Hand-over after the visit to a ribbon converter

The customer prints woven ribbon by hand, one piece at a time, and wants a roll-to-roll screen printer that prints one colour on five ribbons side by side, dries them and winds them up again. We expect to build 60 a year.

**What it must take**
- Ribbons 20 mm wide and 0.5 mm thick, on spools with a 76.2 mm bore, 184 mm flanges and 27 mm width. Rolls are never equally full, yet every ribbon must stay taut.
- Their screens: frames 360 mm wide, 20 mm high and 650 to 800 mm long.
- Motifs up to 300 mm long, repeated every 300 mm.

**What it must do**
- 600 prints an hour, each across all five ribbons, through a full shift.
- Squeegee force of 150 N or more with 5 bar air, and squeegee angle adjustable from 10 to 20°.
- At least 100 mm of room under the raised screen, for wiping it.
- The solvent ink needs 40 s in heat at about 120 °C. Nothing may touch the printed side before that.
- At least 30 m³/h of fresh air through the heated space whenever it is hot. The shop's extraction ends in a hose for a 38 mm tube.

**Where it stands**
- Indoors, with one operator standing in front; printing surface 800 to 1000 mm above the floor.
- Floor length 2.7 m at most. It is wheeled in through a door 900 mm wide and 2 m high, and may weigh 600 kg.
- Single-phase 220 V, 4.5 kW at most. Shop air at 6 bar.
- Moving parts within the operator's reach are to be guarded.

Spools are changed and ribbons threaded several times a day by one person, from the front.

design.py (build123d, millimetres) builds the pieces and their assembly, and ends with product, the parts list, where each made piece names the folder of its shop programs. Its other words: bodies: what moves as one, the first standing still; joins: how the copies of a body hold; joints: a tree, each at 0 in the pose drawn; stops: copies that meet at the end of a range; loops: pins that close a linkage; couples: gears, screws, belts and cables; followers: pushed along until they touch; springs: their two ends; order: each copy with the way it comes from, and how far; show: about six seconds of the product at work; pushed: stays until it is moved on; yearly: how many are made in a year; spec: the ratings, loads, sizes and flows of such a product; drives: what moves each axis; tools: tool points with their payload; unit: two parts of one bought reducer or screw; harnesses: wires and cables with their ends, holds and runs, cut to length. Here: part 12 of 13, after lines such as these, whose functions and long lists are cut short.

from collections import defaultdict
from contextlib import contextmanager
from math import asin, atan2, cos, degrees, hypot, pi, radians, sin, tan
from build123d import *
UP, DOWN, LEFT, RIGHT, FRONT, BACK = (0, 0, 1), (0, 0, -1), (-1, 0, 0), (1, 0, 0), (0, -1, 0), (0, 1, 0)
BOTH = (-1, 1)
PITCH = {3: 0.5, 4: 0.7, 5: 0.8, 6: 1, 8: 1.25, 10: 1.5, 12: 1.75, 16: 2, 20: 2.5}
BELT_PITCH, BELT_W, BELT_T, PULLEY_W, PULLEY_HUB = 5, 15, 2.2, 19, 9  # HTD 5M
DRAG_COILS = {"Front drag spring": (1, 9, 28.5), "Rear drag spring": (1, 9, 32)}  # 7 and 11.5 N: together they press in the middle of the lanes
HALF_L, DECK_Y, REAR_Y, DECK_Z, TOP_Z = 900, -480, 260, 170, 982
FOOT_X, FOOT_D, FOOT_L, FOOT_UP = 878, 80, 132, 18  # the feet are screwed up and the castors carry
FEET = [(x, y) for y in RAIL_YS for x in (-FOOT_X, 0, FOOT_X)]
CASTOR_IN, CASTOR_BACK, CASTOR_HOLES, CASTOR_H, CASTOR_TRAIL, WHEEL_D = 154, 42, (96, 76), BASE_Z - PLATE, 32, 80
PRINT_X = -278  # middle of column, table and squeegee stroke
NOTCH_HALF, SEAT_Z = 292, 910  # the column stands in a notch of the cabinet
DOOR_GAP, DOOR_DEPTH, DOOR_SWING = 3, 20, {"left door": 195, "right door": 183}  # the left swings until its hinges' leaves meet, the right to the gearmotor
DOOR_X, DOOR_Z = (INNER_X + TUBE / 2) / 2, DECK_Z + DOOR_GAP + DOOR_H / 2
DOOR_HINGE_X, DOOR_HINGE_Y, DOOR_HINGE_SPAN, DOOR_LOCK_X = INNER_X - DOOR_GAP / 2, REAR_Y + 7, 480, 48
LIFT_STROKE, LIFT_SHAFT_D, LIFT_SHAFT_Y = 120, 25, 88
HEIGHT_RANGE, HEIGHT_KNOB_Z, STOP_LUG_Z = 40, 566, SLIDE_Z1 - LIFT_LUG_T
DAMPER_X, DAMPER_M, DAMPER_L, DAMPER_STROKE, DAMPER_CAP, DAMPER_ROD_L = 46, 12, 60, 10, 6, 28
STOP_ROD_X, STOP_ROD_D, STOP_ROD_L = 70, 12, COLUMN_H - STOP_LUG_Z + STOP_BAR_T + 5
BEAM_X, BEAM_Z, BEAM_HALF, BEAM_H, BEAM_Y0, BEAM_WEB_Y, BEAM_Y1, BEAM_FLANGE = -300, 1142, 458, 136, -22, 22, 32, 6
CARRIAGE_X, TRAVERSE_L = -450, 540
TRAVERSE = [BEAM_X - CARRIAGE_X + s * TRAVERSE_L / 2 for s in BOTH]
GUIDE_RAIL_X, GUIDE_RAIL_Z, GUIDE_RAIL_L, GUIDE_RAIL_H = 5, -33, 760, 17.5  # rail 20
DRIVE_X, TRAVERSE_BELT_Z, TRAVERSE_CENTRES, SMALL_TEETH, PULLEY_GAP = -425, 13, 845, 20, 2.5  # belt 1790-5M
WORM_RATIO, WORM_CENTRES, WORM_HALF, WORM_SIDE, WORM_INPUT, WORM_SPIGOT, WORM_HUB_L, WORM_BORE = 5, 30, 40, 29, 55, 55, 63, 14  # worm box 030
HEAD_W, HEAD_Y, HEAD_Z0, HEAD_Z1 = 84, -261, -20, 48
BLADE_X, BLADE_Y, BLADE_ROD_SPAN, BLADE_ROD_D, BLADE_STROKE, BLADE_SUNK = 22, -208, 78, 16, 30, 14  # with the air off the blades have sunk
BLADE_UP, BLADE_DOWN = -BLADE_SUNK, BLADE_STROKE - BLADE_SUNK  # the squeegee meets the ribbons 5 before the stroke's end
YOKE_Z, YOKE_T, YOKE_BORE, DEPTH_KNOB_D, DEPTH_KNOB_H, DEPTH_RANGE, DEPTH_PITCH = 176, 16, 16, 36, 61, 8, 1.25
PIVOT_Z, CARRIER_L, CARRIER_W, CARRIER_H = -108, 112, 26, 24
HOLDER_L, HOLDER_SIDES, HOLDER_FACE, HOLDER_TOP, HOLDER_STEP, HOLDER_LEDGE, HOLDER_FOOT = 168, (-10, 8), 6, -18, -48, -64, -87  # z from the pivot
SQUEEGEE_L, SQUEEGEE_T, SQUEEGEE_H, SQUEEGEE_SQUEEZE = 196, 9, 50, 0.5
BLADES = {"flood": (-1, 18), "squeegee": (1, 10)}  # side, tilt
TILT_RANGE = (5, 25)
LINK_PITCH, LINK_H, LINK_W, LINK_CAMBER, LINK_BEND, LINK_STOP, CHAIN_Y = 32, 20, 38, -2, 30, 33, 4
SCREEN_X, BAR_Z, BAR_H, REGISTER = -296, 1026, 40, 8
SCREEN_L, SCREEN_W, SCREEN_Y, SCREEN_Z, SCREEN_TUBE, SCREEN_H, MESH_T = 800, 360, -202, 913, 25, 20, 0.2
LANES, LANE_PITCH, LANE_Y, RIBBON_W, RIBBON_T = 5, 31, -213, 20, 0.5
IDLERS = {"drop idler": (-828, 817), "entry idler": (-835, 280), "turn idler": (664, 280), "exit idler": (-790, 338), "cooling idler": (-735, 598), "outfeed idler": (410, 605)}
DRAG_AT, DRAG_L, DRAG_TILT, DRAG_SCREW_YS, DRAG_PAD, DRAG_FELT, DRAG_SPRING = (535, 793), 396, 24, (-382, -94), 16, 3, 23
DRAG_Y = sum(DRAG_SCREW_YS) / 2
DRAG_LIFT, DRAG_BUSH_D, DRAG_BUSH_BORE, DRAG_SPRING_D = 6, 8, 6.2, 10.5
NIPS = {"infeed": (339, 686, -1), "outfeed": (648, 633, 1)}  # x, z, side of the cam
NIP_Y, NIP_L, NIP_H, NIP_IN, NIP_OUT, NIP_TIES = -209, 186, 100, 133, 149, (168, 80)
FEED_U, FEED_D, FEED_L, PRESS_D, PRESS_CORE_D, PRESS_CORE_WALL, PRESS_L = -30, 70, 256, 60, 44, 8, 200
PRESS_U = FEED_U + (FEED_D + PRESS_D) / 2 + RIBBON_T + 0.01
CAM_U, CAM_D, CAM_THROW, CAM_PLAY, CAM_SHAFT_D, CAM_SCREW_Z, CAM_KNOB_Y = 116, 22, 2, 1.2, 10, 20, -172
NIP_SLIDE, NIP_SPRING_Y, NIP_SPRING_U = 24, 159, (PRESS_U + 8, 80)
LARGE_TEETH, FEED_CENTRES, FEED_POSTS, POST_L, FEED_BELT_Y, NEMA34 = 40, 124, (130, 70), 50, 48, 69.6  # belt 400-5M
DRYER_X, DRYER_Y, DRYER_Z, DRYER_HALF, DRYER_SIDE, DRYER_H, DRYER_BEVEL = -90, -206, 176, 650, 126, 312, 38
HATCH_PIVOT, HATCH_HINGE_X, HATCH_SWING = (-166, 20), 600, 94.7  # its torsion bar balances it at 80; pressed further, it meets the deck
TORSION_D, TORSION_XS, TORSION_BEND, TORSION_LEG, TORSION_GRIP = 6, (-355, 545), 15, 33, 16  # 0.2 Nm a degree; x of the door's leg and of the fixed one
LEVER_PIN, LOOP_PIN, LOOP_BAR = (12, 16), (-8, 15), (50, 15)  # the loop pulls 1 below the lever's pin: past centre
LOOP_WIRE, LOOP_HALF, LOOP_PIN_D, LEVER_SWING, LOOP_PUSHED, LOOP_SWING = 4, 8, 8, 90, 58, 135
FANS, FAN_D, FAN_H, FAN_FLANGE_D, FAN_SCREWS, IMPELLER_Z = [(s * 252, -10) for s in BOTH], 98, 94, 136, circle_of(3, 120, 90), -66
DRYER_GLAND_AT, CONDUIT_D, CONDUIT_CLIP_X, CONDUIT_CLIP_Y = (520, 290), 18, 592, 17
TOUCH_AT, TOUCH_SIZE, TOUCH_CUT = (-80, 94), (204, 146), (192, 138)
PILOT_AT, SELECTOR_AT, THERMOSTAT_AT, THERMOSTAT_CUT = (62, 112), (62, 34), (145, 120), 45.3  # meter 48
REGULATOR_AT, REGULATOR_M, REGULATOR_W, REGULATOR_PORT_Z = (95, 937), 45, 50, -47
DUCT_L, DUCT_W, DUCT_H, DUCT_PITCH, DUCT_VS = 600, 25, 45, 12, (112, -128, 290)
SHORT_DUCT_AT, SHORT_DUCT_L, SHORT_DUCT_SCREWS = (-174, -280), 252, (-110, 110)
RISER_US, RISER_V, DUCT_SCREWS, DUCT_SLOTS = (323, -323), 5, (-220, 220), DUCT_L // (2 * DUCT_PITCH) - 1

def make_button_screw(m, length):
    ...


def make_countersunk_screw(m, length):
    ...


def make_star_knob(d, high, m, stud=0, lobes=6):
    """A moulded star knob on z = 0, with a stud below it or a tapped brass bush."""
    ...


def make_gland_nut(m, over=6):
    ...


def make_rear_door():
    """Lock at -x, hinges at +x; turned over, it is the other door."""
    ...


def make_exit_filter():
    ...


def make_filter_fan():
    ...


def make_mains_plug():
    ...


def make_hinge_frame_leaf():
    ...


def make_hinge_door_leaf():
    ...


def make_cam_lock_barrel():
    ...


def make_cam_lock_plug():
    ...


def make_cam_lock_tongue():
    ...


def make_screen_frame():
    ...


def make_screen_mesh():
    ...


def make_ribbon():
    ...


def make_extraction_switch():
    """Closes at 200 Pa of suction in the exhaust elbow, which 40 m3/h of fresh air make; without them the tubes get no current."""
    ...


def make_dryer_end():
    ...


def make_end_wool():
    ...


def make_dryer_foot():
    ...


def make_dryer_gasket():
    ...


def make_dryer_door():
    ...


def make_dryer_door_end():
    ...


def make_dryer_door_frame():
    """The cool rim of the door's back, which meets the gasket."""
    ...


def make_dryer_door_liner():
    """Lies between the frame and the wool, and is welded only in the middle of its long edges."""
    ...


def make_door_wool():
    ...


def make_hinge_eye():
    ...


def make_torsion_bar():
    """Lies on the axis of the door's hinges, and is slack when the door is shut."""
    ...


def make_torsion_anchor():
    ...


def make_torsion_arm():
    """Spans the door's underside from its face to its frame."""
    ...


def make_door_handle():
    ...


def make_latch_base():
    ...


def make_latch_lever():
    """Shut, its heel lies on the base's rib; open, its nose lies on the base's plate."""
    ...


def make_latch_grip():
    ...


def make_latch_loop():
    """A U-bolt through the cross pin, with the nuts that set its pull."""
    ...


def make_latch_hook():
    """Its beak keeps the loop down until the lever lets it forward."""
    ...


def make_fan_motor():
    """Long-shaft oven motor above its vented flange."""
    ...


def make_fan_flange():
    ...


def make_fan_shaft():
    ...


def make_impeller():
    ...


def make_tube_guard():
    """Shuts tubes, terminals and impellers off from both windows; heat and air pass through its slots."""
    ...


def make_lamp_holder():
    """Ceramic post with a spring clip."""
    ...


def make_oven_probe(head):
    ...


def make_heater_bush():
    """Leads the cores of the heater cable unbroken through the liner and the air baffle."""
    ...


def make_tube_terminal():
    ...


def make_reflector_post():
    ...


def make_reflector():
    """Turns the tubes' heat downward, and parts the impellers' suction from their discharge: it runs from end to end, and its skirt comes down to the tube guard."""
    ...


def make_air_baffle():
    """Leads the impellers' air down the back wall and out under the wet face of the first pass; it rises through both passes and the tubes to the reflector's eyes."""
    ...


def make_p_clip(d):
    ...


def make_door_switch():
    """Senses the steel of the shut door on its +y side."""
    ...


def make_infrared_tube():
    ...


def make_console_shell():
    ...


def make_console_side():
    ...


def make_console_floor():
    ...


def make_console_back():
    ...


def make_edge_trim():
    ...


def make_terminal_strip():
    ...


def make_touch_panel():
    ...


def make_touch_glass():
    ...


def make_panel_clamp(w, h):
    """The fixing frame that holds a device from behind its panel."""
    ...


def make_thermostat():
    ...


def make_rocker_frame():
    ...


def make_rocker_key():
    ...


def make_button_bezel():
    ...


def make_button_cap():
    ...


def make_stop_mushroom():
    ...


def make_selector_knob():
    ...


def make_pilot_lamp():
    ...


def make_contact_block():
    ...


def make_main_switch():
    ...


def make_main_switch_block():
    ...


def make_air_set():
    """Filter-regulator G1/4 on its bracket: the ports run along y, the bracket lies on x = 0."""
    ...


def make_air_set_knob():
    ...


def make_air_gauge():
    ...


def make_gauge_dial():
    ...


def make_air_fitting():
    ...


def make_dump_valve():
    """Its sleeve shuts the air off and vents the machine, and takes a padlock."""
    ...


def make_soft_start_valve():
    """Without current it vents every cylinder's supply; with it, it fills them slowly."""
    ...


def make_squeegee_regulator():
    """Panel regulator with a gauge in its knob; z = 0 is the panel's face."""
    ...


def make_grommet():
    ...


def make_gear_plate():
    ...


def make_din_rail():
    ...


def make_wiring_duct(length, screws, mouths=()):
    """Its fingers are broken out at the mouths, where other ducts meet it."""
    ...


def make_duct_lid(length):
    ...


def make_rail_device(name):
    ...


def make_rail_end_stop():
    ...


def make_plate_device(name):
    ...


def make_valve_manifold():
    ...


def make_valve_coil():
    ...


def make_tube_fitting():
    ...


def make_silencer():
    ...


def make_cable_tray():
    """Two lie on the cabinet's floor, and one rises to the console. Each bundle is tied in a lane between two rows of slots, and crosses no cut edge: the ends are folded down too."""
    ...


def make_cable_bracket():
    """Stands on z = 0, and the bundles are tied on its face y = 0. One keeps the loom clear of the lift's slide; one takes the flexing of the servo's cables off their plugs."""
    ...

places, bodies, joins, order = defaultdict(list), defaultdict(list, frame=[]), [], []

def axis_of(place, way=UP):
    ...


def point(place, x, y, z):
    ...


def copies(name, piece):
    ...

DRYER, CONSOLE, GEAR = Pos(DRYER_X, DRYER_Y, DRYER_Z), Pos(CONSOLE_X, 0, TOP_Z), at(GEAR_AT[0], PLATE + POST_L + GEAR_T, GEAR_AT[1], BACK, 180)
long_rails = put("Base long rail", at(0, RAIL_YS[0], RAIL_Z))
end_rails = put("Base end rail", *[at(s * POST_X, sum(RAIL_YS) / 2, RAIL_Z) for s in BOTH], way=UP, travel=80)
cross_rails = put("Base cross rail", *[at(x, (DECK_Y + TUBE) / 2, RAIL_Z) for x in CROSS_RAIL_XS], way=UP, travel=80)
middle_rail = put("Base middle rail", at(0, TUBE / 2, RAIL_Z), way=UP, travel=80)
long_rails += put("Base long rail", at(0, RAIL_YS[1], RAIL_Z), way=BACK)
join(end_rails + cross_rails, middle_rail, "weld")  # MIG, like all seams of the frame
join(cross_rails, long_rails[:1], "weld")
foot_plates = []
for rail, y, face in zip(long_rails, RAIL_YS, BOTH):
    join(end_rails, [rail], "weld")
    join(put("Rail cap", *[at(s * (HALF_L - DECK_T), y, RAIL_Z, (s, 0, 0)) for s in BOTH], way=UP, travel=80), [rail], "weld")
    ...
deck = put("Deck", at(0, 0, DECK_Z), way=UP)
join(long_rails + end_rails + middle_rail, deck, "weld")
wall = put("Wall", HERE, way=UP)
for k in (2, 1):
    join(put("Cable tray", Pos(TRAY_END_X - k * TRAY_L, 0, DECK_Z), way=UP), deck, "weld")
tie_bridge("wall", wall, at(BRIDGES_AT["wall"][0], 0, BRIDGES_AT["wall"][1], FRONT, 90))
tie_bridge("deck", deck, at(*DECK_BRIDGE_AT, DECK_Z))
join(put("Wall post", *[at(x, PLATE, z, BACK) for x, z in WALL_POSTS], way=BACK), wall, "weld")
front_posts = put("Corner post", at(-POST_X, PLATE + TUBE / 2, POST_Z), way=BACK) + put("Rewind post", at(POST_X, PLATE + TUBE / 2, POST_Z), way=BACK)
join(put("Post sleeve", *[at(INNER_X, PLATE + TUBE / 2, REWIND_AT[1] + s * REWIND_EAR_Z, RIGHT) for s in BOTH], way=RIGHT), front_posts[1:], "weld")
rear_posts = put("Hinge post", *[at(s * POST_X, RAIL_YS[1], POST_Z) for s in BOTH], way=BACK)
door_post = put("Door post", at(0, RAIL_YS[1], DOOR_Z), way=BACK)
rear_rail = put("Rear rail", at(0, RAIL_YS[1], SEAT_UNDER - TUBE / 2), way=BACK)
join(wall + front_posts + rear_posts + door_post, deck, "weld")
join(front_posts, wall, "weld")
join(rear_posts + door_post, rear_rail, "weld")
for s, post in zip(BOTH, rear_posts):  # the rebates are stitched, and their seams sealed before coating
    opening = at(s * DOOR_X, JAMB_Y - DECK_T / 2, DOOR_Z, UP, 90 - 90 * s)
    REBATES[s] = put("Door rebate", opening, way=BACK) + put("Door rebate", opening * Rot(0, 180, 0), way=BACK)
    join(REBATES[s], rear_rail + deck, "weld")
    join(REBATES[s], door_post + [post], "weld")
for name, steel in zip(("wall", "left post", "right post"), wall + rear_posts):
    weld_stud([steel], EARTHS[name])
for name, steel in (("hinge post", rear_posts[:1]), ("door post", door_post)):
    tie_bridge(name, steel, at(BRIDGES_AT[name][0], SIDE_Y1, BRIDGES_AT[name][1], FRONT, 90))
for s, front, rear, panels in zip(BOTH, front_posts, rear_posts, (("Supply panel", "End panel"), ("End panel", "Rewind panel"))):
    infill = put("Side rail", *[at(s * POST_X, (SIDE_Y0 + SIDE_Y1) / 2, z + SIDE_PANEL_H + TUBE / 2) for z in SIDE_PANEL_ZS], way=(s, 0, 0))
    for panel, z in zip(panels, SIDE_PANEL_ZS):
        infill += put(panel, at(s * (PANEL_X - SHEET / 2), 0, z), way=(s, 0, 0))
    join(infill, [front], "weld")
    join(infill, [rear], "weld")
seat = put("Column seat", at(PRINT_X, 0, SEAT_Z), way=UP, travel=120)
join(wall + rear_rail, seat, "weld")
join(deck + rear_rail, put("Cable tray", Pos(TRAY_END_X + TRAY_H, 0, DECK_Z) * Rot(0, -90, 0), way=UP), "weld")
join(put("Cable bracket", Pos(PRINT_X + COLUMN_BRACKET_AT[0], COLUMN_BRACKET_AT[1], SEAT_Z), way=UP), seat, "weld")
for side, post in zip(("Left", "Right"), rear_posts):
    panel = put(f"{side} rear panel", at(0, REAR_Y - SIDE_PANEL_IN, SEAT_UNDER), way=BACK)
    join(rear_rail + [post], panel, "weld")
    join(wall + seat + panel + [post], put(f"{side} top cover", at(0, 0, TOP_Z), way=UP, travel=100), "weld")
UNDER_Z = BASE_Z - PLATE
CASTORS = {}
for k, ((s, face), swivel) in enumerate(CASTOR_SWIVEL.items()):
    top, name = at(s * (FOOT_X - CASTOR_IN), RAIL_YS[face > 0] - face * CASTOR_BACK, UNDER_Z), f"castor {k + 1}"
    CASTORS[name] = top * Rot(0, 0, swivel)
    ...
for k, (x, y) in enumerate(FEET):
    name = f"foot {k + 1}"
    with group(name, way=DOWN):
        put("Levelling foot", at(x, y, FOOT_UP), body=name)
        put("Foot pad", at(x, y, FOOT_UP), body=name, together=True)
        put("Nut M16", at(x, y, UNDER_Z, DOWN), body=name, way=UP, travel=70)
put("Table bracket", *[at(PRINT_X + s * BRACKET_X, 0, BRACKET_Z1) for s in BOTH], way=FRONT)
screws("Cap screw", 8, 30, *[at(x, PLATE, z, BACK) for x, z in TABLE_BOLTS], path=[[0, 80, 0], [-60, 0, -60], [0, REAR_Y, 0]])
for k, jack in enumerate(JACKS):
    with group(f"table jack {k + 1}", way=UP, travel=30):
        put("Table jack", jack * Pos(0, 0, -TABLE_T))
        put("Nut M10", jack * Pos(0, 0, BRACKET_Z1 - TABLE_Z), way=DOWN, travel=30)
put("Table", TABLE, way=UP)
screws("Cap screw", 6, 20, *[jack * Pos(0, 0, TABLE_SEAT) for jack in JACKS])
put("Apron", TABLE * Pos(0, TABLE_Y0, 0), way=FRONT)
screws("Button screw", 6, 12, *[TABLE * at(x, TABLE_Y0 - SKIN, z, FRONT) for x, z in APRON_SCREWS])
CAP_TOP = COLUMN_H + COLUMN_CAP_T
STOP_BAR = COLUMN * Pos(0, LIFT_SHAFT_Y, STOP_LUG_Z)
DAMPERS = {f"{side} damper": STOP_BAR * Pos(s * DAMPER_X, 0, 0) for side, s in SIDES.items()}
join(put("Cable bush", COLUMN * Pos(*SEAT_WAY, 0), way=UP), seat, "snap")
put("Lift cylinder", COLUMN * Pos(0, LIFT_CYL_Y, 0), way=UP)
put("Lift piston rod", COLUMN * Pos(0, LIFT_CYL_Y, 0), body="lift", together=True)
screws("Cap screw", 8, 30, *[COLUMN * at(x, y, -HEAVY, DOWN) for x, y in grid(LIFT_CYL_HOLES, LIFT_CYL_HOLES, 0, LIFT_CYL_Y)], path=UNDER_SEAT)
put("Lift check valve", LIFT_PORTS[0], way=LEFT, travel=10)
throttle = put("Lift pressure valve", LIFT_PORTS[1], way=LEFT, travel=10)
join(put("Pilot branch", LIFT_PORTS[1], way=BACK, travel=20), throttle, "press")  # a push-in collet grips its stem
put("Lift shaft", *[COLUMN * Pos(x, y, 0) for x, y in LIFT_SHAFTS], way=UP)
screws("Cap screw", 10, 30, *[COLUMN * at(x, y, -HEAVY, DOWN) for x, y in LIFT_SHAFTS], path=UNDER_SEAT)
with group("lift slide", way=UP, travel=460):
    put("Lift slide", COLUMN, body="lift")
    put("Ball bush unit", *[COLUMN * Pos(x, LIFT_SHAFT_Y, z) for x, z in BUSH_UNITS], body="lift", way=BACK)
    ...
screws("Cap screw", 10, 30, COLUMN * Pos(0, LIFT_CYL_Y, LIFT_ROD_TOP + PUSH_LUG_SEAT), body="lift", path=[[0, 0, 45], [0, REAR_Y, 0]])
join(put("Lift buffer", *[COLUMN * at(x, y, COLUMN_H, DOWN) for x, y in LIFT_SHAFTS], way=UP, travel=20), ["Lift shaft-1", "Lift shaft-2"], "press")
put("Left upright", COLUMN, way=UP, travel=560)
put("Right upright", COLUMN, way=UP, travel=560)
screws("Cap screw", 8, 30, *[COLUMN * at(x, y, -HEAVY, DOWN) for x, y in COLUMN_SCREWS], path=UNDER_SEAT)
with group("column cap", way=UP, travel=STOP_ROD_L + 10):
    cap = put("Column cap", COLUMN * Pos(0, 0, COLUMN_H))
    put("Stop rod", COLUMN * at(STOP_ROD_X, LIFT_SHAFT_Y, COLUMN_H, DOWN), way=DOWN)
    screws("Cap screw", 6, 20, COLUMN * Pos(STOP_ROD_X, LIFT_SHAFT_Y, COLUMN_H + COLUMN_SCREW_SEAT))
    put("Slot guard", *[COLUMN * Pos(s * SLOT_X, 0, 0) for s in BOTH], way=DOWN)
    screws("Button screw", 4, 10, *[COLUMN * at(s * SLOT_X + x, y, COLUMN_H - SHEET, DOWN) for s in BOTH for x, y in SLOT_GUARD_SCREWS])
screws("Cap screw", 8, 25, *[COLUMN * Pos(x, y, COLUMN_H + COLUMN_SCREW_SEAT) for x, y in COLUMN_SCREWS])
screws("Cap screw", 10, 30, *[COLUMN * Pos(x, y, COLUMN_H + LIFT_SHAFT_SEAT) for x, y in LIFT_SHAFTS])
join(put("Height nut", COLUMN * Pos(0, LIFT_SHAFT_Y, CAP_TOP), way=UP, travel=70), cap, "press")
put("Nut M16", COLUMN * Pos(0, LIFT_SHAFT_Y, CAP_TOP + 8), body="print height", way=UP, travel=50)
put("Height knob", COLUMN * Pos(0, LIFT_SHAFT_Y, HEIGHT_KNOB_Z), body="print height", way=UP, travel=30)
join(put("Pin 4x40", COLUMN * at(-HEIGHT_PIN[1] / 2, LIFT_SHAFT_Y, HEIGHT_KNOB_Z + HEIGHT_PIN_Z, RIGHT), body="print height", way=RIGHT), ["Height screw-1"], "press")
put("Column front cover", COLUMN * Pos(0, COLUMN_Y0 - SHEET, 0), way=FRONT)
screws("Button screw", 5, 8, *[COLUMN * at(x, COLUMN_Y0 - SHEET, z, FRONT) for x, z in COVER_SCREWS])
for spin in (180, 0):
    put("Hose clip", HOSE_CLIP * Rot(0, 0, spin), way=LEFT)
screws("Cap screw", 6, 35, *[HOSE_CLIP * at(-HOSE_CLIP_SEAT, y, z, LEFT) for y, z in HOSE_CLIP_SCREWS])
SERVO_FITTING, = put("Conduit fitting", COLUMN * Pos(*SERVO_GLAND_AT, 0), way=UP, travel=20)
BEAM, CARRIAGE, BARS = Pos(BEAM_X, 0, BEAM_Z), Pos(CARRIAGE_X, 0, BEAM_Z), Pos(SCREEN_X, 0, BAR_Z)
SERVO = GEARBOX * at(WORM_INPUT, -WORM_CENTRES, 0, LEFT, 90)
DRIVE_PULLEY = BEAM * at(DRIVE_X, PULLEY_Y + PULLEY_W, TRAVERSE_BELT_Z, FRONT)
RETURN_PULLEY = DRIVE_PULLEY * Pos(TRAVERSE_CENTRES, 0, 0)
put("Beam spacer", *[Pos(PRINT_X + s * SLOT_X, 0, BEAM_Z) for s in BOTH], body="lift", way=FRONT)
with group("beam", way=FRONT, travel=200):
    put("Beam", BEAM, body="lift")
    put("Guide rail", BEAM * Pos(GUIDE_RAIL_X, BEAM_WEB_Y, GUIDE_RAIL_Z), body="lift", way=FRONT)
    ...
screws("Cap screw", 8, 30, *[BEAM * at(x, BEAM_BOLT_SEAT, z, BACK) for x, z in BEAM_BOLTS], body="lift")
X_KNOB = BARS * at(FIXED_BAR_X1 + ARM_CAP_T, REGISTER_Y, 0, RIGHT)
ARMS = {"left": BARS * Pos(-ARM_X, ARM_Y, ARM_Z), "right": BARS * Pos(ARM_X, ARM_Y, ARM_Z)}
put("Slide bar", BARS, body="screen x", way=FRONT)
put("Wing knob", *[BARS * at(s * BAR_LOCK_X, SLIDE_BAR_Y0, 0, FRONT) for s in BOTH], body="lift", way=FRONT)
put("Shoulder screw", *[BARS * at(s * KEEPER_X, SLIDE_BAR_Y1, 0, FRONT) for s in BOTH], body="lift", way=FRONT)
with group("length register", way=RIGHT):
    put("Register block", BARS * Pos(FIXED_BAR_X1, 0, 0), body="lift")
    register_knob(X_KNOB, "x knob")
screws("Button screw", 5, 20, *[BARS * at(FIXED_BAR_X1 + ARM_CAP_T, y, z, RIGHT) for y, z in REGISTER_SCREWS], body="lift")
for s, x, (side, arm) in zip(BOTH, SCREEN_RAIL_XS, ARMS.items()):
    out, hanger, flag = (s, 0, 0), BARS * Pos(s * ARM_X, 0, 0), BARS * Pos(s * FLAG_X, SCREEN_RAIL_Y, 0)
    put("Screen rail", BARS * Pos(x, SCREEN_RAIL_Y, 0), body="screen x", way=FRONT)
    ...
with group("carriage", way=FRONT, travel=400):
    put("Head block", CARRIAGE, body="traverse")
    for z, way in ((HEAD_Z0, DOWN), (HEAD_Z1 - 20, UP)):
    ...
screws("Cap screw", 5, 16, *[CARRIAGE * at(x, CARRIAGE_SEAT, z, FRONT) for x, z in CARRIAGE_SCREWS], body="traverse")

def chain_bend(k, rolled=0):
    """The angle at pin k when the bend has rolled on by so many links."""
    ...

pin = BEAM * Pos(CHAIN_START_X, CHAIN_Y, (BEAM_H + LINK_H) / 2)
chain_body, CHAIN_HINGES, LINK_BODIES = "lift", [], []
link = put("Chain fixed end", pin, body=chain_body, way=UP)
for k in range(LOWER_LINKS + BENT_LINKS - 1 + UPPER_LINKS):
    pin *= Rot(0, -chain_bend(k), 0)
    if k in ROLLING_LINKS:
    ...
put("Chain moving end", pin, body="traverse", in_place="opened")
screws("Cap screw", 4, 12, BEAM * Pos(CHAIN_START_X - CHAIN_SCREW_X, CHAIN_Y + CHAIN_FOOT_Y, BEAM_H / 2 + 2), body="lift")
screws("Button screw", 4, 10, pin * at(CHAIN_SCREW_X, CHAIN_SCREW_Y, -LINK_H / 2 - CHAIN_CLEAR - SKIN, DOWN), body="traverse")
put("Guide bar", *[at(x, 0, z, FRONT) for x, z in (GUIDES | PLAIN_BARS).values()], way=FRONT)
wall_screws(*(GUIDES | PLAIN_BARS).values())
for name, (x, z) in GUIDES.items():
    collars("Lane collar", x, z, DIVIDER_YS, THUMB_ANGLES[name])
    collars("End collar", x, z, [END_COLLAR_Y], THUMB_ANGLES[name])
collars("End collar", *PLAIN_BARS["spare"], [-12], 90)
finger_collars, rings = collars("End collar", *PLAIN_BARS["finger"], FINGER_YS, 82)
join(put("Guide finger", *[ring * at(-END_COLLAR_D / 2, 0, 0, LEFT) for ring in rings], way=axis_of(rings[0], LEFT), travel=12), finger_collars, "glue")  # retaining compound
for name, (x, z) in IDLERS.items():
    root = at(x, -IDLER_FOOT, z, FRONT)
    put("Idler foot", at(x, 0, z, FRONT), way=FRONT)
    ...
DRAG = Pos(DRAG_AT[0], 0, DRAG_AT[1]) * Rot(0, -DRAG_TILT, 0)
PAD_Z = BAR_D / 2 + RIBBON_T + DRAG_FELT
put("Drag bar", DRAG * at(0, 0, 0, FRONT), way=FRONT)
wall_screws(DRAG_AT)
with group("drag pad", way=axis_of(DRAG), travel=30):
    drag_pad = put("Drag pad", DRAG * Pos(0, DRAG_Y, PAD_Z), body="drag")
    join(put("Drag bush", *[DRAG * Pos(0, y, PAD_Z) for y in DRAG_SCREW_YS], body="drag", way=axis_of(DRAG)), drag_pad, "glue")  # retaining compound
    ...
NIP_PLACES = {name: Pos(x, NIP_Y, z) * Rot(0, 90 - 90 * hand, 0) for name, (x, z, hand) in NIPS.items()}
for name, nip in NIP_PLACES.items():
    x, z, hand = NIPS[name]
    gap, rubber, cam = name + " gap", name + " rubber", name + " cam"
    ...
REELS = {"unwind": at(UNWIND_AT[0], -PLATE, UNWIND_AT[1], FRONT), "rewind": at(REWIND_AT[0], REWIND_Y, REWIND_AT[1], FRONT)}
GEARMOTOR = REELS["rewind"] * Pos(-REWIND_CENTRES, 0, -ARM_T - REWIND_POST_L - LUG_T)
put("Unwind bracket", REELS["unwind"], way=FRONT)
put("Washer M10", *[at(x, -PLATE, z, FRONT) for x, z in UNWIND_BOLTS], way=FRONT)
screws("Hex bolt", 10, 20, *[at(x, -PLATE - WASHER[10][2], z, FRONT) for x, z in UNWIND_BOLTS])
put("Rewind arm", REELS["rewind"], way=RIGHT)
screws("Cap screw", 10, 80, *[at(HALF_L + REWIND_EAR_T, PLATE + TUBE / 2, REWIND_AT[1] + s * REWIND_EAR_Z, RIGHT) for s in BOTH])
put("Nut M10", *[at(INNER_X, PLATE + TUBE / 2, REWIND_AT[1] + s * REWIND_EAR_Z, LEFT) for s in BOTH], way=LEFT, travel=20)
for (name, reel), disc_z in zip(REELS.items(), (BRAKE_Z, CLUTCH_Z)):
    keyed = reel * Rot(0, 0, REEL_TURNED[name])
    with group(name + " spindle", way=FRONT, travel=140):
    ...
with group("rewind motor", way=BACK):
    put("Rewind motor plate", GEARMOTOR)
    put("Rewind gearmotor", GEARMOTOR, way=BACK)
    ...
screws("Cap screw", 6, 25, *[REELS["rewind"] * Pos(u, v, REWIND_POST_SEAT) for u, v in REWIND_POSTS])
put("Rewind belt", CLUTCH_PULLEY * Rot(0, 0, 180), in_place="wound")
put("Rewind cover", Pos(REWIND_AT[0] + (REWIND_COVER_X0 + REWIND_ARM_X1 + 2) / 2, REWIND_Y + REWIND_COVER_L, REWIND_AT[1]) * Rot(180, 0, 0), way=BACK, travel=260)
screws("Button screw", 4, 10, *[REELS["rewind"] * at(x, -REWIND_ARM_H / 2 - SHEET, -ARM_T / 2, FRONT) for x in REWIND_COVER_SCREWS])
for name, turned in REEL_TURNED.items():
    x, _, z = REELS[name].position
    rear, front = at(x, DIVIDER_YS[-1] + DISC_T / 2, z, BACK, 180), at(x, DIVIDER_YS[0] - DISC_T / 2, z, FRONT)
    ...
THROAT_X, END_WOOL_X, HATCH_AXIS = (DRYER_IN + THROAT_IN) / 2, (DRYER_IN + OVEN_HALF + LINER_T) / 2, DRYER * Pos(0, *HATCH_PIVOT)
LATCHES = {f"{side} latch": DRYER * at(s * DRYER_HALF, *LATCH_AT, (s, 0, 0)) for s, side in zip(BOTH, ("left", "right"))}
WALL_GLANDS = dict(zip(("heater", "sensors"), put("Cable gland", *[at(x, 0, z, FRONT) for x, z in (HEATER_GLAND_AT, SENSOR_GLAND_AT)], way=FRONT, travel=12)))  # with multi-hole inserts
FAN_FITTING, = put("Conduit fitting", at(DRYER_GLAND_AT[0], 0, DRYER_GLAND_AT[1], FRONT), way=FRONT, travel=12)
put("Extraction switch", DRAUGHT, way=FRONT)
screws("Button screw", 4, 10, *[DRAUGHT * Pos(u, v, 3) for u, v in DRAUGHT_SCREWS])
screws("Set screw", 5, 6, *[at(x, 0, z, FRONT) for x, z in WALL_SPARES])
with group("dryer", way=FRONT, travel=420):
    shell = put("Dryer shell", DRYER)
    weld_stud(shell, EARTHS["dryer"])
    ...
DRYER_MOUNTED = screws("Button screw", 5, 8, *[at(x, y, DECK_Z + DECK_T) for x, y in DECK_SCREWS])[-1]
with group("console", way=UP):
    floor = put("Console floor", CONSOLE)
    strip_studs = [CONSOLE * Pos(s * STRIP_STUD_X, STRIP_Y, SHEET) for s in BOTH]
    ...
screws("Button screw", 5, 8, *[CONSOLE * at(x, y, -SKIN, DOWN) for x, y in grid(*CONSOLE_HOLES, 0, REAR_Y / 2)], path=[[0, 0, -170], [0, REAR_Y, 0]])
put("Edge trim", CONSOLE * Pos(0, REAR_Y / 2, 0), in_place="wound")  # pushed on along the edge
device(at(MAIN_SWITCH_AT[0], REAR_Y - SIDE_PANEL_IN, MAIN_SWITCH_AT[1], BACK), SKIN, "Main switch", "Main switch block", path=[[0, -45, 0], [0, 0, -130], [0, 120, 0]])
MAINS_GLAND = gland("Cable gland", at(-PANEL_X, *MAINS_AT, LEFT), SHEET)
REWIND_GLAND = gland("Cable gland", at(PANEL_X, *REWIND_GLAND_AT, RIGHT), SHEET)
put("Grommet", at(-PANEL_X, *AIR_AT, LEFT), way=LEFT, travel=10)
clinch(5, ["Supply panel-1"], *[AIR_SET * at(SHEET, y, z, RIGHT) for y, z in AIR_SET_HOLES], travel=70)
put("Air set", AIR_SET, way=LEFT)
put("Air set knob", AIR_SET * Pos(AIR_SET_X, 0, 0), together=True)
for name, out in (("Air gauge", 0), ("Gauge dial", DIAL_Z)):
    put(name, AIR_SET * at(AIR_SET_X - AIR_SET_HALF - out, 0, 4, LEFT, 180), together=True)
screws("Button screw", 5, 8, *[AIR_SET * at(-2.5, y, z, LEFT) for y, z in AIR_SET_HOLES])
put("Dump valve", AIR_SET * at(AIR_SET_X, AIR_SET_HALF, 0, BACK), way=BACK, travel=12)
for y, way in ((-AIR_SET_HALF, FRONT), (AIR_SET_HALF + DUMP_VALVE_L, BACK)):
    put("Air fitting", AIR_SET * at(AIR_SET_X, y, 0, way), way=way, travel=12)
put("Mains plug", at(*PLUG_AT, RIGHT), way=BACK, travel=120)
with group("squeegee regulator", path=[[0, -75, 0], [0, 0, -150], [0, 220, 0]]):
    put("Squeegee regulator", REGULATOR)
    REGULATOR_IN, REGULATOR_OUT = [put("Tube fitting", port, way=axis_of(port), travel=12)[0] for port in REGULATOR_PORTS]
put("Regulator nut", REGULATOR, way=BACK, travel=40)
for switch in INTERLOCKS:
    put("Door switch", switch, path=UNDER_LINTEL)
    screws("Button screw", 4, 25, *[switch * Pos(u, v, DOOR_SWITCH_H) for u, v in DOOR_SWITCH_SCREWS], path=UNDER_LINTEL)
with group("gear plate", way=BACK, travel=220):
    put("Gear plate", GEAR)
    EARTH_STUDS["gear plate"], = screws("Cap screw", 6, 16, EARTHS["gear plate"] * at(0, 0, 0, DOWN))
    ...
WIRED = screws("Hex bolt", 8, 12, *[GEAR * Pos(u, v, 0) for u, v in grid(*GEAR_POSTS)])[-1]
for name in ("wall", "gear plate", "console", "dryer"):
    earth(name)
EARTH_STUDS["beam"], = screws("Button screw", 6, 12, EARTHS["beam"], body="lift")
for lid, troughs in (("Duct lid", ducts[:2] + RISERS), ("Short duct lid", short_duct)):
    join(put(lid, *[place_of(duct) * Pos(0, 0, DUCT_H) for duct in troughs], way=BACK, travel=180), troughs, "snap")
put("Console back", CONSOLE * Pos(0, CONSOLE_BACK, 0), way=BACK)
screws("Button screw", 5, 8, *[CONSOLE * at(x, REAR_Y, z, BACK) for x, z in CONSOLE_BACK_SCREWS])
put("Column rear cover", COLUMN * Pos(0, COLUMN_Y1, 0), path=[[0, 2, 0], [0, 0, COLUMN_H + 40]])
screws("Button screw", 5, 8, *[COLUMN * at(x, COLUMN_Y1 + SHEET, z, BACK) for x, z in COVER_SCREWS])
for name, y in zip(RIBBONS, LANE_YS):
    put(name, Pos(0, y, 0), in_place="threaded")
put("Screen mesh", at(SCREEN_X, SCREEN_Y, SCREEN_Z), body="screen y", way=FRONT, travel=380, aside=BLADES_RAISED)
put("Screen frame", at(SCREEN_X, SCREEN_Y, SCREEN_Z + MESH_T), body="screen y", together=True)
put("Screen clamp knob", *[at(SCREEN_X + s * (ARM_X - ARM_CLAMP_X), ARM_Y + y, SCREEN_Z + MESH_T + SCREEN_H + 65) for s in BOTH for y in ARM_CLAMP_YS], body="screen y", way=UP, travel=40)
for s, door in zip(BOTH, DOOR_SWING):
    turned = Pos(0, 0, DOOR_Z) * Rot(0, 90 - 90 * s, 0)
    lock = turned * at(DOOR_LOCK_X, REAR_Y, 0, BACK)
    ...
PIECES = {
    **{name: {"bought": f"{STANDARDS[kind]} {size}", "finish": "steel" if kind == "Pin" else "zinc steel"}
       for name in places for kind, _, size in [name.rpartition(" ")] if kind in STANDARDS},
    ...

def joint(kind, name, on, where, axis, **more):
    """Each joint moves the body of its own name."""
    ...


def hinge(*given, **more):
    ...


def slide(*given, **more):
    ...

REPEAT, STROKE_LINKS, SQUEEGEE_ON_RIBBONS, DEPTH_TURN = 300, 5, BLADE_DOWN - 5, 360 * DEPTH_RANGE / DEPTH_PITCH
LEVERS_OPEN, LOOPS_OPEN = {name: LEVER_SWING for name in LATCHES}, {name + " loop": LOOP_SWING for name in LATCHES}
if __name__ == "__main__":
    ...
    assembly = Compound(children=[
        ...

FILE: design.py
        *copies("Extraction switch", make_extraction_switch()),  # Extraction switch
        *copies("Air baffle", make_air_baffle()),  # Air baffle
        *copies("Torsion anchor", make_torsion_anchor()),  # Torsion anchor
        *copies("End wool", make_end_wool()),  # End wool
        *copies("Dryer end", make_dryer_end()),  # Dryer end
        *copies("Dryer foot", make_dryer_foot()),  # Dryer foot
        *copies("Latch hook", make_latch_hook()),  # Latch hook
        *copies("Fan flange", make_fan_flange()),  # Fan flange
        *copies("Fan motor", make_fan_motor()),  # Fan motor
        *copies("Fan shaft", make_fan_shaft()),  # Fan shaft
        *copies("Impeller", make_impeller()),  # Impeller
        *copies("Heater bush", make_heater_bush()),  # Heater bush
        *copies("Thermocouple", make_oven_probe(12)),  # Thermocouple
        *copies("Thermal cut-out", make_oven_probe(20)),  # Thermal cut-out
        *copies("Door switch", make_door_switch()),  # Door switch
        *copies("Button screw M4x25", make_button_screw(4, 25)),  # Button screw M4x25
        *copies("Lamp holder", make_lamp_holder()),  # Lamp holder
        *copies("Infrared tube", make_infrared_tube()),  # Infrared tube
        *copies("Tube terminal", make_tube_terminal()),  # Tube terminal
        *copies("Reflector post", make_reflector_post()),  # Reflector post
        *copies("Reflector", make_reflector()),  # Reflector
        *copies("Tube guard", make_tube_guard()),  # Tube guard
        *copies("Conduit clip", make_p_clip(CONDUIT_D)),  # Conduit clip
        *copies("Dryer gasket", make_dryer_gasket()),  # Dryer gasket
        *copies("Dryer door", make_dryer_door()),  # Dryer door
        *copies("Dryer door end", make_dryer_door_end()),  # Dryer door end
        *copies("Hinge eye", make_hinge_eye()),  # Hinge eye
        *copies("Door wool", make_door_wool()),  # Door wool
        *copies("Dryer door liner", make_dryer_door_liner()),  # Dryer door liner
        *copies("Dryer door frame", make_dryer_door_frame()),  # Dryer door frame
        *copies("Torsion arm", make_torsion_arm()),  # Torsion arm
        *copies("Torsion bar", make_torsion_bar()),  # Torsion bar
        *copies("Door handle", make_door_handle()),  # Door handle
        *copies("Latch base", make_latch_base()),  # Latch base
        *copies("Latch lever", make_latch_lever()),  # Latch lever
        *copies("Latch grip", make_latch_grip()),  # Latch grip
        *copies("Latch loop", make_latch_loop()),  # Latch loop
        *copies("Console floor", make_console_floor()),  # Console floor
        *copies("Console shell", make_console_shell()),  # Console shell
        *copies("Console side", make_console_side()),  # Console side
        *copies("Touch panel", make_touch_panel()),  # Touch panel
        *copies("Touch glass", make_touch_glass()),  # Touch glass
        *copies("Touch panel clamp", make_panel_clamp(*TOUCH_CUT)),  # Touch panel clamp
        *copies("Thermostat", make_thermostat()),  # Thermostat
        *copies("Thermostat clamp", make_panel_clamp(THERMOSTAT_CUT, THERMOSTAT_CUT)),  # Thermostat clamp
        *copies("Rocker frame", make_rocker_frame()),  # Rocker frame
        *copies("Rocker key", make_rocker_key()),  # Rocker key
        *copies("Pilot lamp", make_pilot_lamp()),  # Pilot lamp
        *copies("Pilot lamp block", make_contact_block()),  # Pilot lamp block
        *copies("Selector block", make_contact_block()),  # Selector block
        *copies("Emergency block", make_contact_block()),  # Emergency block
        *copies("Button block", make_contact_block()),  # Button block
        *copies("Selector bezel", make_button_bezel()),  # Selector bezel
        *copies("Selector knob", make_selector_knob()),  # Selector knob
        *copies("Emergency bezel", make_button_bezel()),  # Emergency bezel
        *copies("Emergency button", make_stop_mushroom()),  # Emergency button
        *copies("Button bezel", make_button_bezel()),  # Button bezel
        *copies("Start button", make_button_cap()),  # Start button
        *copies("Stop button", make_button_cap()),  # Stop button
        *copies("Jog button", make_button_cap()),  # Jog button
        *copies("Console back", make_console_back()),  # Console back
        *copies("Edge trim", make_edge_trim()),  # Edge trim
        *copies("Terminal strip", make_terminal_strip()),  # Terminal strip
        *copies("Cable tray", make_cable_tray()),  # Cable tray
        *copies("Cable bracket", make_cable_bracket()),  # Cable bracket
        *copies("Main switch", make_main_switch()),  # Main switch
        *copies("Main switch block", make_main_switch_block()),  # Main switch block
        *copies("Grommet", make_grommet()),  # Grommet
        *copies("Air set", make_air_set()),  # Air set
        *copies("Air set knob", make_air_set_knob()),  # Air set knob
        *copies("Air gauge", make_air_gauge()),  # Air gauge
        *copies("Gauge dial", make_gauge_dial()),  # Gauge dial
        *copies("Dump valve", make_dump_valve()),  # Dump valve
        *copies("Air fitting", make_air_fitting()),  # Air fitting
        *copies("Mains plug", make_mains_plug()),  # Mains plug
        *copies("Gear plate", make_gear_plate()),  # Gear plate
        *copies("Din rail", make_din_rail()),  # Din rail
        *copies("Servo drive", make_plate_device("Servo drive")),  # Servo drive
        *copies("Stepper drive", make_plate_device("Stepper drive")),  # Stepper drive
        *copies("Valve manifold", make_valve_manifold()),  # Valve manifold
        *copies("Valve coil", make_valve_coil()),  # Valve coil
        *copies("Tube fitting", make_tube_fitting()),  # Tube fitting
        *copies("Silencer", make_silencer()),  # Silencer
        *copies("Soft-start valve", make_soft_start_valve()),  # Soft-start valve
        *copies("Squeegee regulator", make_squeegee_regulator()),  # Squeegee regulator
        *copies("Regulator nut", make_gland_nut(REGULATOR_M)),  # Regulator nut
        *copies("Wiring duct", make_wiring_duct(DUCT_L, DUCT_SCREWS, [v - RISER_V for v in DUCTS])),  # Wiring duct
        *copies("Short duct", make_wiring_duct(SHORT_DUCT_L, SHORT_DUCT_SCREWS)),  # Short duct
        *copies("Short duct lid", make_duct_lid(SHORT_DUCT_L)),  # Short duct lid
        *copies("Duct lid", make_duct_lid(DUCT_L)),  # Duct lid
        *copies("Circuit breaker", make_rail_device("Circuit breaker")),  # Circuit breaker
        *copies("Contactor", make_rail_device("Contactor")),  # Contactor
        *copies("Safety relay", make_rail_device("Safety relay")),  # Safety relay
        *copies("Solid state relay", make_rail_device("Solid state relay")),  # Solid state relay
        *copies("Control supply", make_rail_device("Control supply")),  # Control supply
        *copies("Stepper supply", make_rail_device("Stepper supply")),  # Stepper supply
        *copies("Controller", make_rail_device("Controller")),  # Controller
        *copies("Relay", make_rail_device("Relay")),  # Relay
        *copies("Mains terminal row", make_rail_device("Mains terminal row")),  # Mains terminal row
        *copies("Signal terminal row", make_rail_device("Signal terminal row")),  # Signal terminal row
        *copies("Earth terminal row", make_rail_device("Earth terminal row")),  # Earth terminal row
        *copies("Rail end stop", make_rail_end_stop()),  # Rail end stop
        *copies("Coral ribbon", make_ribbon()),  # Coral ribbon
        *copies("Violet ribbon", make_ribbon()),  # Violet ribbon
        *copies("Green ribbon", make_ribbon()),  # Green ribbon
        *copies("Amber ribbon", make_ribbon()),  # Amber ribbon
        *copies("Red ribbon", make_ribbon()),  # Red ribbon
        *copies("Screen mesh", make_screen_mesh()),  # Screen mesh
        *copies("Screen frame", make_screen_frame()),  # Screen frame
        *copies("Screen clamp knob", make_star_knob(40, 22, 8, 65)),  # Screen clamp knob
        *copies("Rear door", make_rear_door()),  # Rear door
        *copies("Filter fan", make_filter_fan()),  # Filter fan
        *copies("Exit filter", make_exit_filter()),  # Exit filter
        *copies("Hinge door leaf", make_hinge_door_leaf()),  # Hinge door leaf
        *copies("Hinge frame leaf", make_hinge_frame_leaf()),  # Hinge frame leaf
        *copies("Countersunk screw M4x8", make_countersunk_screw(4, 8)),  # Countersunk screw M4x8
        *copies("Cam lock barrel", make_cam_lock_barrel()),  # Cam lock barrel
        *copies("Cam lock plug", make_cam_lock_plug()),  # Cam lock plug
        *copies("Cam lock nut", make_gland_nut(19)),  # Cam lock nut
        *copies("Cam lock tongue", make_cam_lock_tongue()),  # Cam lock tongue
    ])

product = {
    "name": "Roll-to-roll ribbon screen printer",
    "yearly": 60,
    "pieces": {name: entry if "bought" in entry else {"folder": name.lower().replace(" ", "_"), **entry} for name, entry in PIECES.items()},

    "bodies": dict(bodies),
    "joins": joins,
    "joints": [
        *[hinge(name, "frame", fork.position, UP) for name, fork in CASTORS.items()],
        *[hinge(name + " wheel", name, point(fork, CASTOR_TRAIL, 0, WHEEL_D / 2 - CASTOR_H), axis_of(fork, BACK)) for name, fork in CASTORS.items()],
        *[joint("screw", f"foot {k + 1}", "frame", (x, y, UNDER_Z), DOWN, pitch=PITCH[16], range=[0, 360 * FOOT_UP / PITCH[16]],  # to the floor; it goes on 25 more and jacks the machine
                holds_by=[f"Nut M16-{k + 1}", plate]) for k, ((x, y), plate) in enumerate(zip(FEET, foot_plates))],
        *[hinge(door, "frame", (s * DOOR_HINGE_X, DOOR_HINGE_Y, DOOR_Z), (0, 0, -s), range=[0, DOOR_SWING[door]], after={door + " lock": 90}, holds_by="hand")
          for s, door in zip(BOTH, ("left door", "right door"))],
        *[hinge(door + " lock", door, (s * DOOR_LOCK_X, REAR_Y, DOOR_Z), BACK, holds_by=[f"Cam lock plug-{k}", f"Cam lock barrel-{k}"])
          for k, s, door in zip((1, 2), BOTH, ("left door", "right door"))],  # the stops of its quarter turn lie inside the lock
        slide("lift", "frame", (PRINT_X, LIFT_SHAFT_Y, BEAM_Z), UP, range=[0, LIFT_STROKE]),
        joint("screw", "print height", "frame", (PRINT_X, LIFT_SHAFT_Y, SEAT_Z + CAP_TOP), UP, pitch=PITCH[16], range=[0, 360 * HEIGHT_RANGE / PITCH[16]],
              after={"lift": LIFT_STROKE}, holds_by=[f"Nut M16-{len(FEET) + 1}", "Height nut-1"]),
        slide("stop bar", "frame", point(STOP_BAR, STOP_ROD_X, 0, 0), UP, range=[0, HEIGHT_RANGE]),
        *[slide(name, "stop bar", damper.position, UP, range=[0, DAMPER_STROKE]) for name, damper in DAMPERS.items()],
        slide("traverse", "lift", (CARRIAGE_X, BEAM_WEB_Y - 10, BEAM_Z + GUIDE_RAIL_Z), RIGHT, range=list(TRAVERSE)),
        hinge("drive pulley", "lift", DRIVE_PULLEY.position, BACK),
        hinge("traverse motor", "lift", SERVO.position, RIGHT),
        hinge("return pulley", "lift", RETURN_PULLEY.position, BACK),
        *[j for k, (blade, (s, tilt)) in enumerate(BLADES.items()) for x in [CARRIAGE_X + s * BLADE_X] for j in (
            slide(blade, "traverse", (x, BLADE_Y, BEAM_Z + HEAD_Z1), DOWN, range=[BLADE_UP, BLADE_DOWN]),
            joint("screw", blade + " lock", blade, (x, BLADE_Y, BEAM_Z + YOKE_Z), DOWN, pitch=DEPTH_PITCH, range=[0, DEPTH_TURN], holds_by=[f"Rod nut-{k + 1}", f"Depth knob-{k + 1}"]),
            joint("screw", blade + " depth", blade, (x, BLADE_Y, BEAM_Z + YOKE_Z), DOWN, pitch=DEPTH_PITCH, range=[-DEPTH_TURN, DEPTH_TURN],
                  after={blade + " lock": DEPTH_TURN}, holds_by=[f"Rod nut-{k + 1}", f"Depth knob-{k + 1}"]),
            slide(blade + " yoke", "traverse", (x, BLADE_Y, BEAM_Z), DOWN, range=[BLADE_UP - DEPTH_RANGE, BLADE_DOWN + DEPTH_RANGE]),
            hinge(blade + " tilt", blade + " yoke", (x, BLADE_Y, BEAM_Z + PIVOT_Z), FRONT, range=[end - tilt for end in TILT_RANGE],
                  holds_by=[f"Eye pin-{2 * k + 1}", f"Blade carrier-{k + 1}"]))],
        *[hinge(f"chain {k + 1}", on, where, FRONT, range=[0 if on == "lift" else LINK_CAMBER - chain_bend(k), LINK_STOP - chain_bend(k)], limp=True)
          for k, on, where in CHAIN_HINGES],  # the first lies on the beam
        slide("screen x", "lift", BARS.position, RIGHT, range=[-REGISTER, REGISTER], holds_by=["Wing knob-1", "Slide bar-1"]),
        hinge("x knob", "lift", X_KNOB.position, RIGHT),
        slide("screen y", "screen x", ARMS["left"].position, BACK, range=[-REGISTER, REGISTER], holds_by=["Arm lock knob-1", "Arm bar-1"]),
        *[hinge(f"{side} y knob", "screen y", arm.position, BACK) for side, arm in ARMS.items()],
        *[hinge(name, "frame", (x, LANE_Y, z), BACK) for name, (x, z) in IDLERS.items()],
        slide("drag", "frame", point(DRAG, 0, DRAG_Y, PAD_Z), axis_of(DRAG), range=[0, DRAG_LIFT]),
        *[j for k, (name, (x, z, hand)) in enumerate(NIPS.items()) for j in (
            hinge(name, "frame", (x + hand * FEED_U, NIP_Y, z), BACK),
            hinge(name + " motor", "frame", (x + hand * FEED_U, FEED_BELT_Y, z - FEED_CENTRES), BACK),
            slide(name + " gap", "frame", (x + hand * PRESS_U, NIP_Y, z), (hand, 0, 0), range=[0, 2 * CAM_THROW]),
            hinge(name + " rubber", name + " gap", (x + hand * PRESS_U, NIP_Y, z), BACK),
            hinge(name + " cam", "frame", (x + hand * CAM_U, NIP_Y, z), BACK))],
        *[hinge(name, "frame", reel.position, BACK) for name, reel in REELS.items()],
        hinge("rewind motor", "frame", GEARMOTOR.position, BACK),
        *[hinge(fan, "frame", point(DRYER, x, y, DRYER_H), UP) for (x, y), fan in zip(FANS, ("left fan", "right fan"))],
        hinge("dryer door", "frame", point(DRYER, 0, *HATCH_PIVOT), RIGHT, range=[0, HATCH_SWING], after=LEVERS_OPEN | LOOPS_OPEN, holds_by="hand"),
        *[hinge(name, "dryer door", point(latch, LEVER_PIN[0], 0, LEVER_PIN[1]), axis_of(latch, BACK), range=[0, LEVER_SWING], holds_by="hand") for name, latch in LATCHES.items()],
        *[hinge(name + " loop", name, point(latch, LOOP_PIN[0], 0, LOOP_PIN[1]), axis_of(latch, FRONT), range=[0, LOOP_SWING], holds_by="hand") for name, latch in LATCHES.items()],
    ],
    "stops": [
        *[{"joint": door, "at": 0, "between": [f"Rear door-{k + 1}", f"Door seal-{k + 1}"]} for k, door in enumerate(DOOR_SWING)],
        {"joint": "lift", "at": 0, "between": ["Stop lug-1", "Stop bar-1"]},
        *[{"joint": name, "at": DAMPER_STROKE, "between": [f"Shock absorber rod-{k + 1}", f"Shock absorber-{k + 1}"]} for k, name in enumerate(DAMPERS)],
        {"joint": "lift", "at": LIFT_STROKE, "between": ["Ball bush unit-2", "Lift buffer-1"]},
        *[{"joint": "traverse", "at": end, "between": ["Saddle-1", f"Buffer-{k + 1}"]} for k, end in enumerate(TRAVERSE)],
        *[{"joint": blade + " tilt", "at": end - tilt, "between": [f"{blade.title()} holder-1", f"Blade carrier-{k + 1}"]}
          for k, (blade, (_, tilt)) in enumerate(BLADES.items()) for end in TILT_RANGE],
        *[{"joint": blade + " lock", "at": DEPTH_TURN, "between": [f"Rod nut-{k + 1}", f"Blade piston rod-{k + 1}"]} for k, blade in enumerate(BLADES)],
        *[{"joint": "screen x", "at": s * REGISTER, "between": ["Slide bar-1", "Wing knob-1"]} for s in BOTH],
        {"joint": "drag", "at": 0, "between": ["Drag felt-1", "Green ribbon-1"]},
        {"joint": "drag", "at": DRAG_LIFT, "between": ["Drag bush-1", "Drag knob-1"]},
        {"joint": "dryer door", "at": HATCH_SWING, "between": ["Dryer door-1", "Deck-1"]},
        *[{"joint": name, "at": end, "between": [f"Latch lever-{k + 1}", f"Latch base-{k + 1}"]} for k, name in enumerate(LATCHES) for end in (0, LEVER_SWING)],
    ],
    "loops": [{"between": [chain_body, "traverse"], "at": list(pin.position), "axis": list(FRONT)}],
    "couples": [
        {"follows": "drive pulley", "drive": "traverse", "ratio": 360 / (SMALL_TEETH * BELT_PITCH), "between": ["Motor pulley-1", "Belt clamp-1"], "belt": "Traverse belt-1"},
        {"follows": "traverse motor", "drive": "drive pulley", "ratio": WORM_RATIO, "between": ["Worm-1", "Worm wheel-1"], "unit": True},
        {"follows": "return pulley", "drive": "drive pulley", "between": ["Return pulley-1", "Motor pulley-1"], "belt": "Traverse belt-1"},
        {"follows": "screen x", "drive": "x knob", "ratio": -PITCH[8] / 360, "between": ["Slide bar-1", "Register knob-1"]},
        {"follows": "screen y", "drive": "left y knob", "ratio": PITCH[8] / 360, "between": ["Arm bar-1", "Register knob-2"]},
        {"follows": "right y knob", "drive": "screen y", "ratio": 360 / PITCH[8], "between": ["Register knob-3", "Arm bar-2"]},  # each knob is turned by hand and moves its own arm
        *[{"follows": name + " motor", "drive": name, "between": [f"Motor pulley-{k + 2}", f"Roller pulley-{k + 1}"], "belt": f"Feed belt-{k + 1}"} for k, name in enumerate(NIPS)],
        {"follows": "rewind motor", "drive": "rewind", "between": ["Motor pulley-4", "Clutch pulley-1"], "belt": "Rewind belt-1"},  # the motor runs on while the clutch slips
    ],
    "followers": [
        {"joint": "stop bar", "between": ["Stop bar-1", "Height screw-1"], "toward": -1},
        *[{"joint": name, "between": [f"Shock absorber rod-{k + 1}", "Stop lug-1"], "toward": 1} for k, name in enumerate(DAMPERS)],
        *[{"joint": blade + " yoke", "between": [f"Yoke-{k + 1}", f"Depth collar-{k + 1}"], "toward": 1} for k, blade in enumerate(BLADES)],  # it is captive between collar and knob, and driven both ways
        *[{"joint": name + " gap", "between": [f"Release link-{2 * k + 1}", f"Release cam-{2 * k + 1}"], "toward": -1} for k, name in enumerate(NIPS)],
        *[{"joint": name + " loop", "between": [f"Latch loop-{k + 1}", f"Latch hook-{k + 1}"], "pushed": True} for k, name in enumerate(LATCHES)],
    ],

    "springs": [
        *[{"copy": f"Nip spring-{2 * k + n + 1}", "from": [name + " gap", point(nip, NIP_SPRING_U[0], y, 0)], "to": ["frame", point(nip, NIP_SPRING_U[1], y, 0)]}
          for k, (name, nip) in enumerate(NIP_PLACES.items()) for n, y in enumerate((NIP_SPRING_Y, -NIP_SPRING_Y))],
        *[{"copy": name + "-1", "from": ["drag", point(places[name][0], 0, 0, 0)], "to": ["frame", point(places[name][0], 0, 0, DRAG_SPRING)]} for name in DRAG_COILS],
        {"copy": "Torsion bar-1", "from": ["frame", point(HATCH_AXIS, TORSION_XS[1], TORSION_LEG, 0)], "to": ["dryer door", point(HATCH_AXIS, TORSION_XS[0], TORSION_LEG, 0)]},
    ],
    "drives": [
        {"joint": "lift", "by": ["Lift cylinder-1", "Lift piston rod-1"], "rated": 1400, "peak": 1680, "speed": 200, "brake": False},  # bore 63 at 5 and 6 bar, less friction
        {"joint": "traverse", "by": ["Traverse servo-1", "Traverse servo shaft-1"], "rated": 300, "peak": 400, "speed": 600, "brake": False},  # 1.27 Nm, 5:1 at 80%, 20 teeth; the drive limits the peak for the belt
        *[{"joint": blade, "by": [f"Blade cylinder-{k + 1}", f"Blade piston rod-{k + 1}"], "rated": 185, "peak": 220, "speed": 150, "brake": False}  # bore 25, rod side
          for k, blade in enumerate(BLADES)],
        *[{"joint": name, "by": [f"Feed stepper-{k + 1}", f"Feed stepper shaft-{k + 1}"], "rated": 9, "peak": 16, "speed": 720, "brake": False}  # 2:1 belt, 0.44 m/s
          for k, name in enumerate(NIPS)],
        {"joint": "rewind", "by": ["Rewind gearmotor-1", "Rewind gearmotor shaft-1"], "rated": 2, "peak": 3, "speed": 810, "brake": False},  # as the slip clutch is set; 0.59 m/s on the empty core
        *[{"joint": fan, "by": [f"Fan motor-{k}", f"Fan shaft-{k}"], "rated": 0.15, "peak": 0.25, "speed": 16800, "brake": False} for k, fan in ((1, "left fan"), (2, "right fan"))],
    ],
    "tools": [
        {"on": "Squeegee-1", "at": point(places["Squeegee"][0], 0, 0, HOLDER_LEDGE - SQUEEGEE_H), "payload_kg": 0.5},  # the ink that it pushes
        {"on": "Screen frame-1", "at": [SCREEN_X, SCREEN_Y, SCREEN_Z], "payload_kg": 3},  # a heavier screen, and its ink
        *[{"on": f"{name.title()} spindle-1", "at": [reel.position.X, LANE_Y, reel.position.Z], "payload_kg": 10} for name, reel in REELS.items()],  # full rolls
    ],
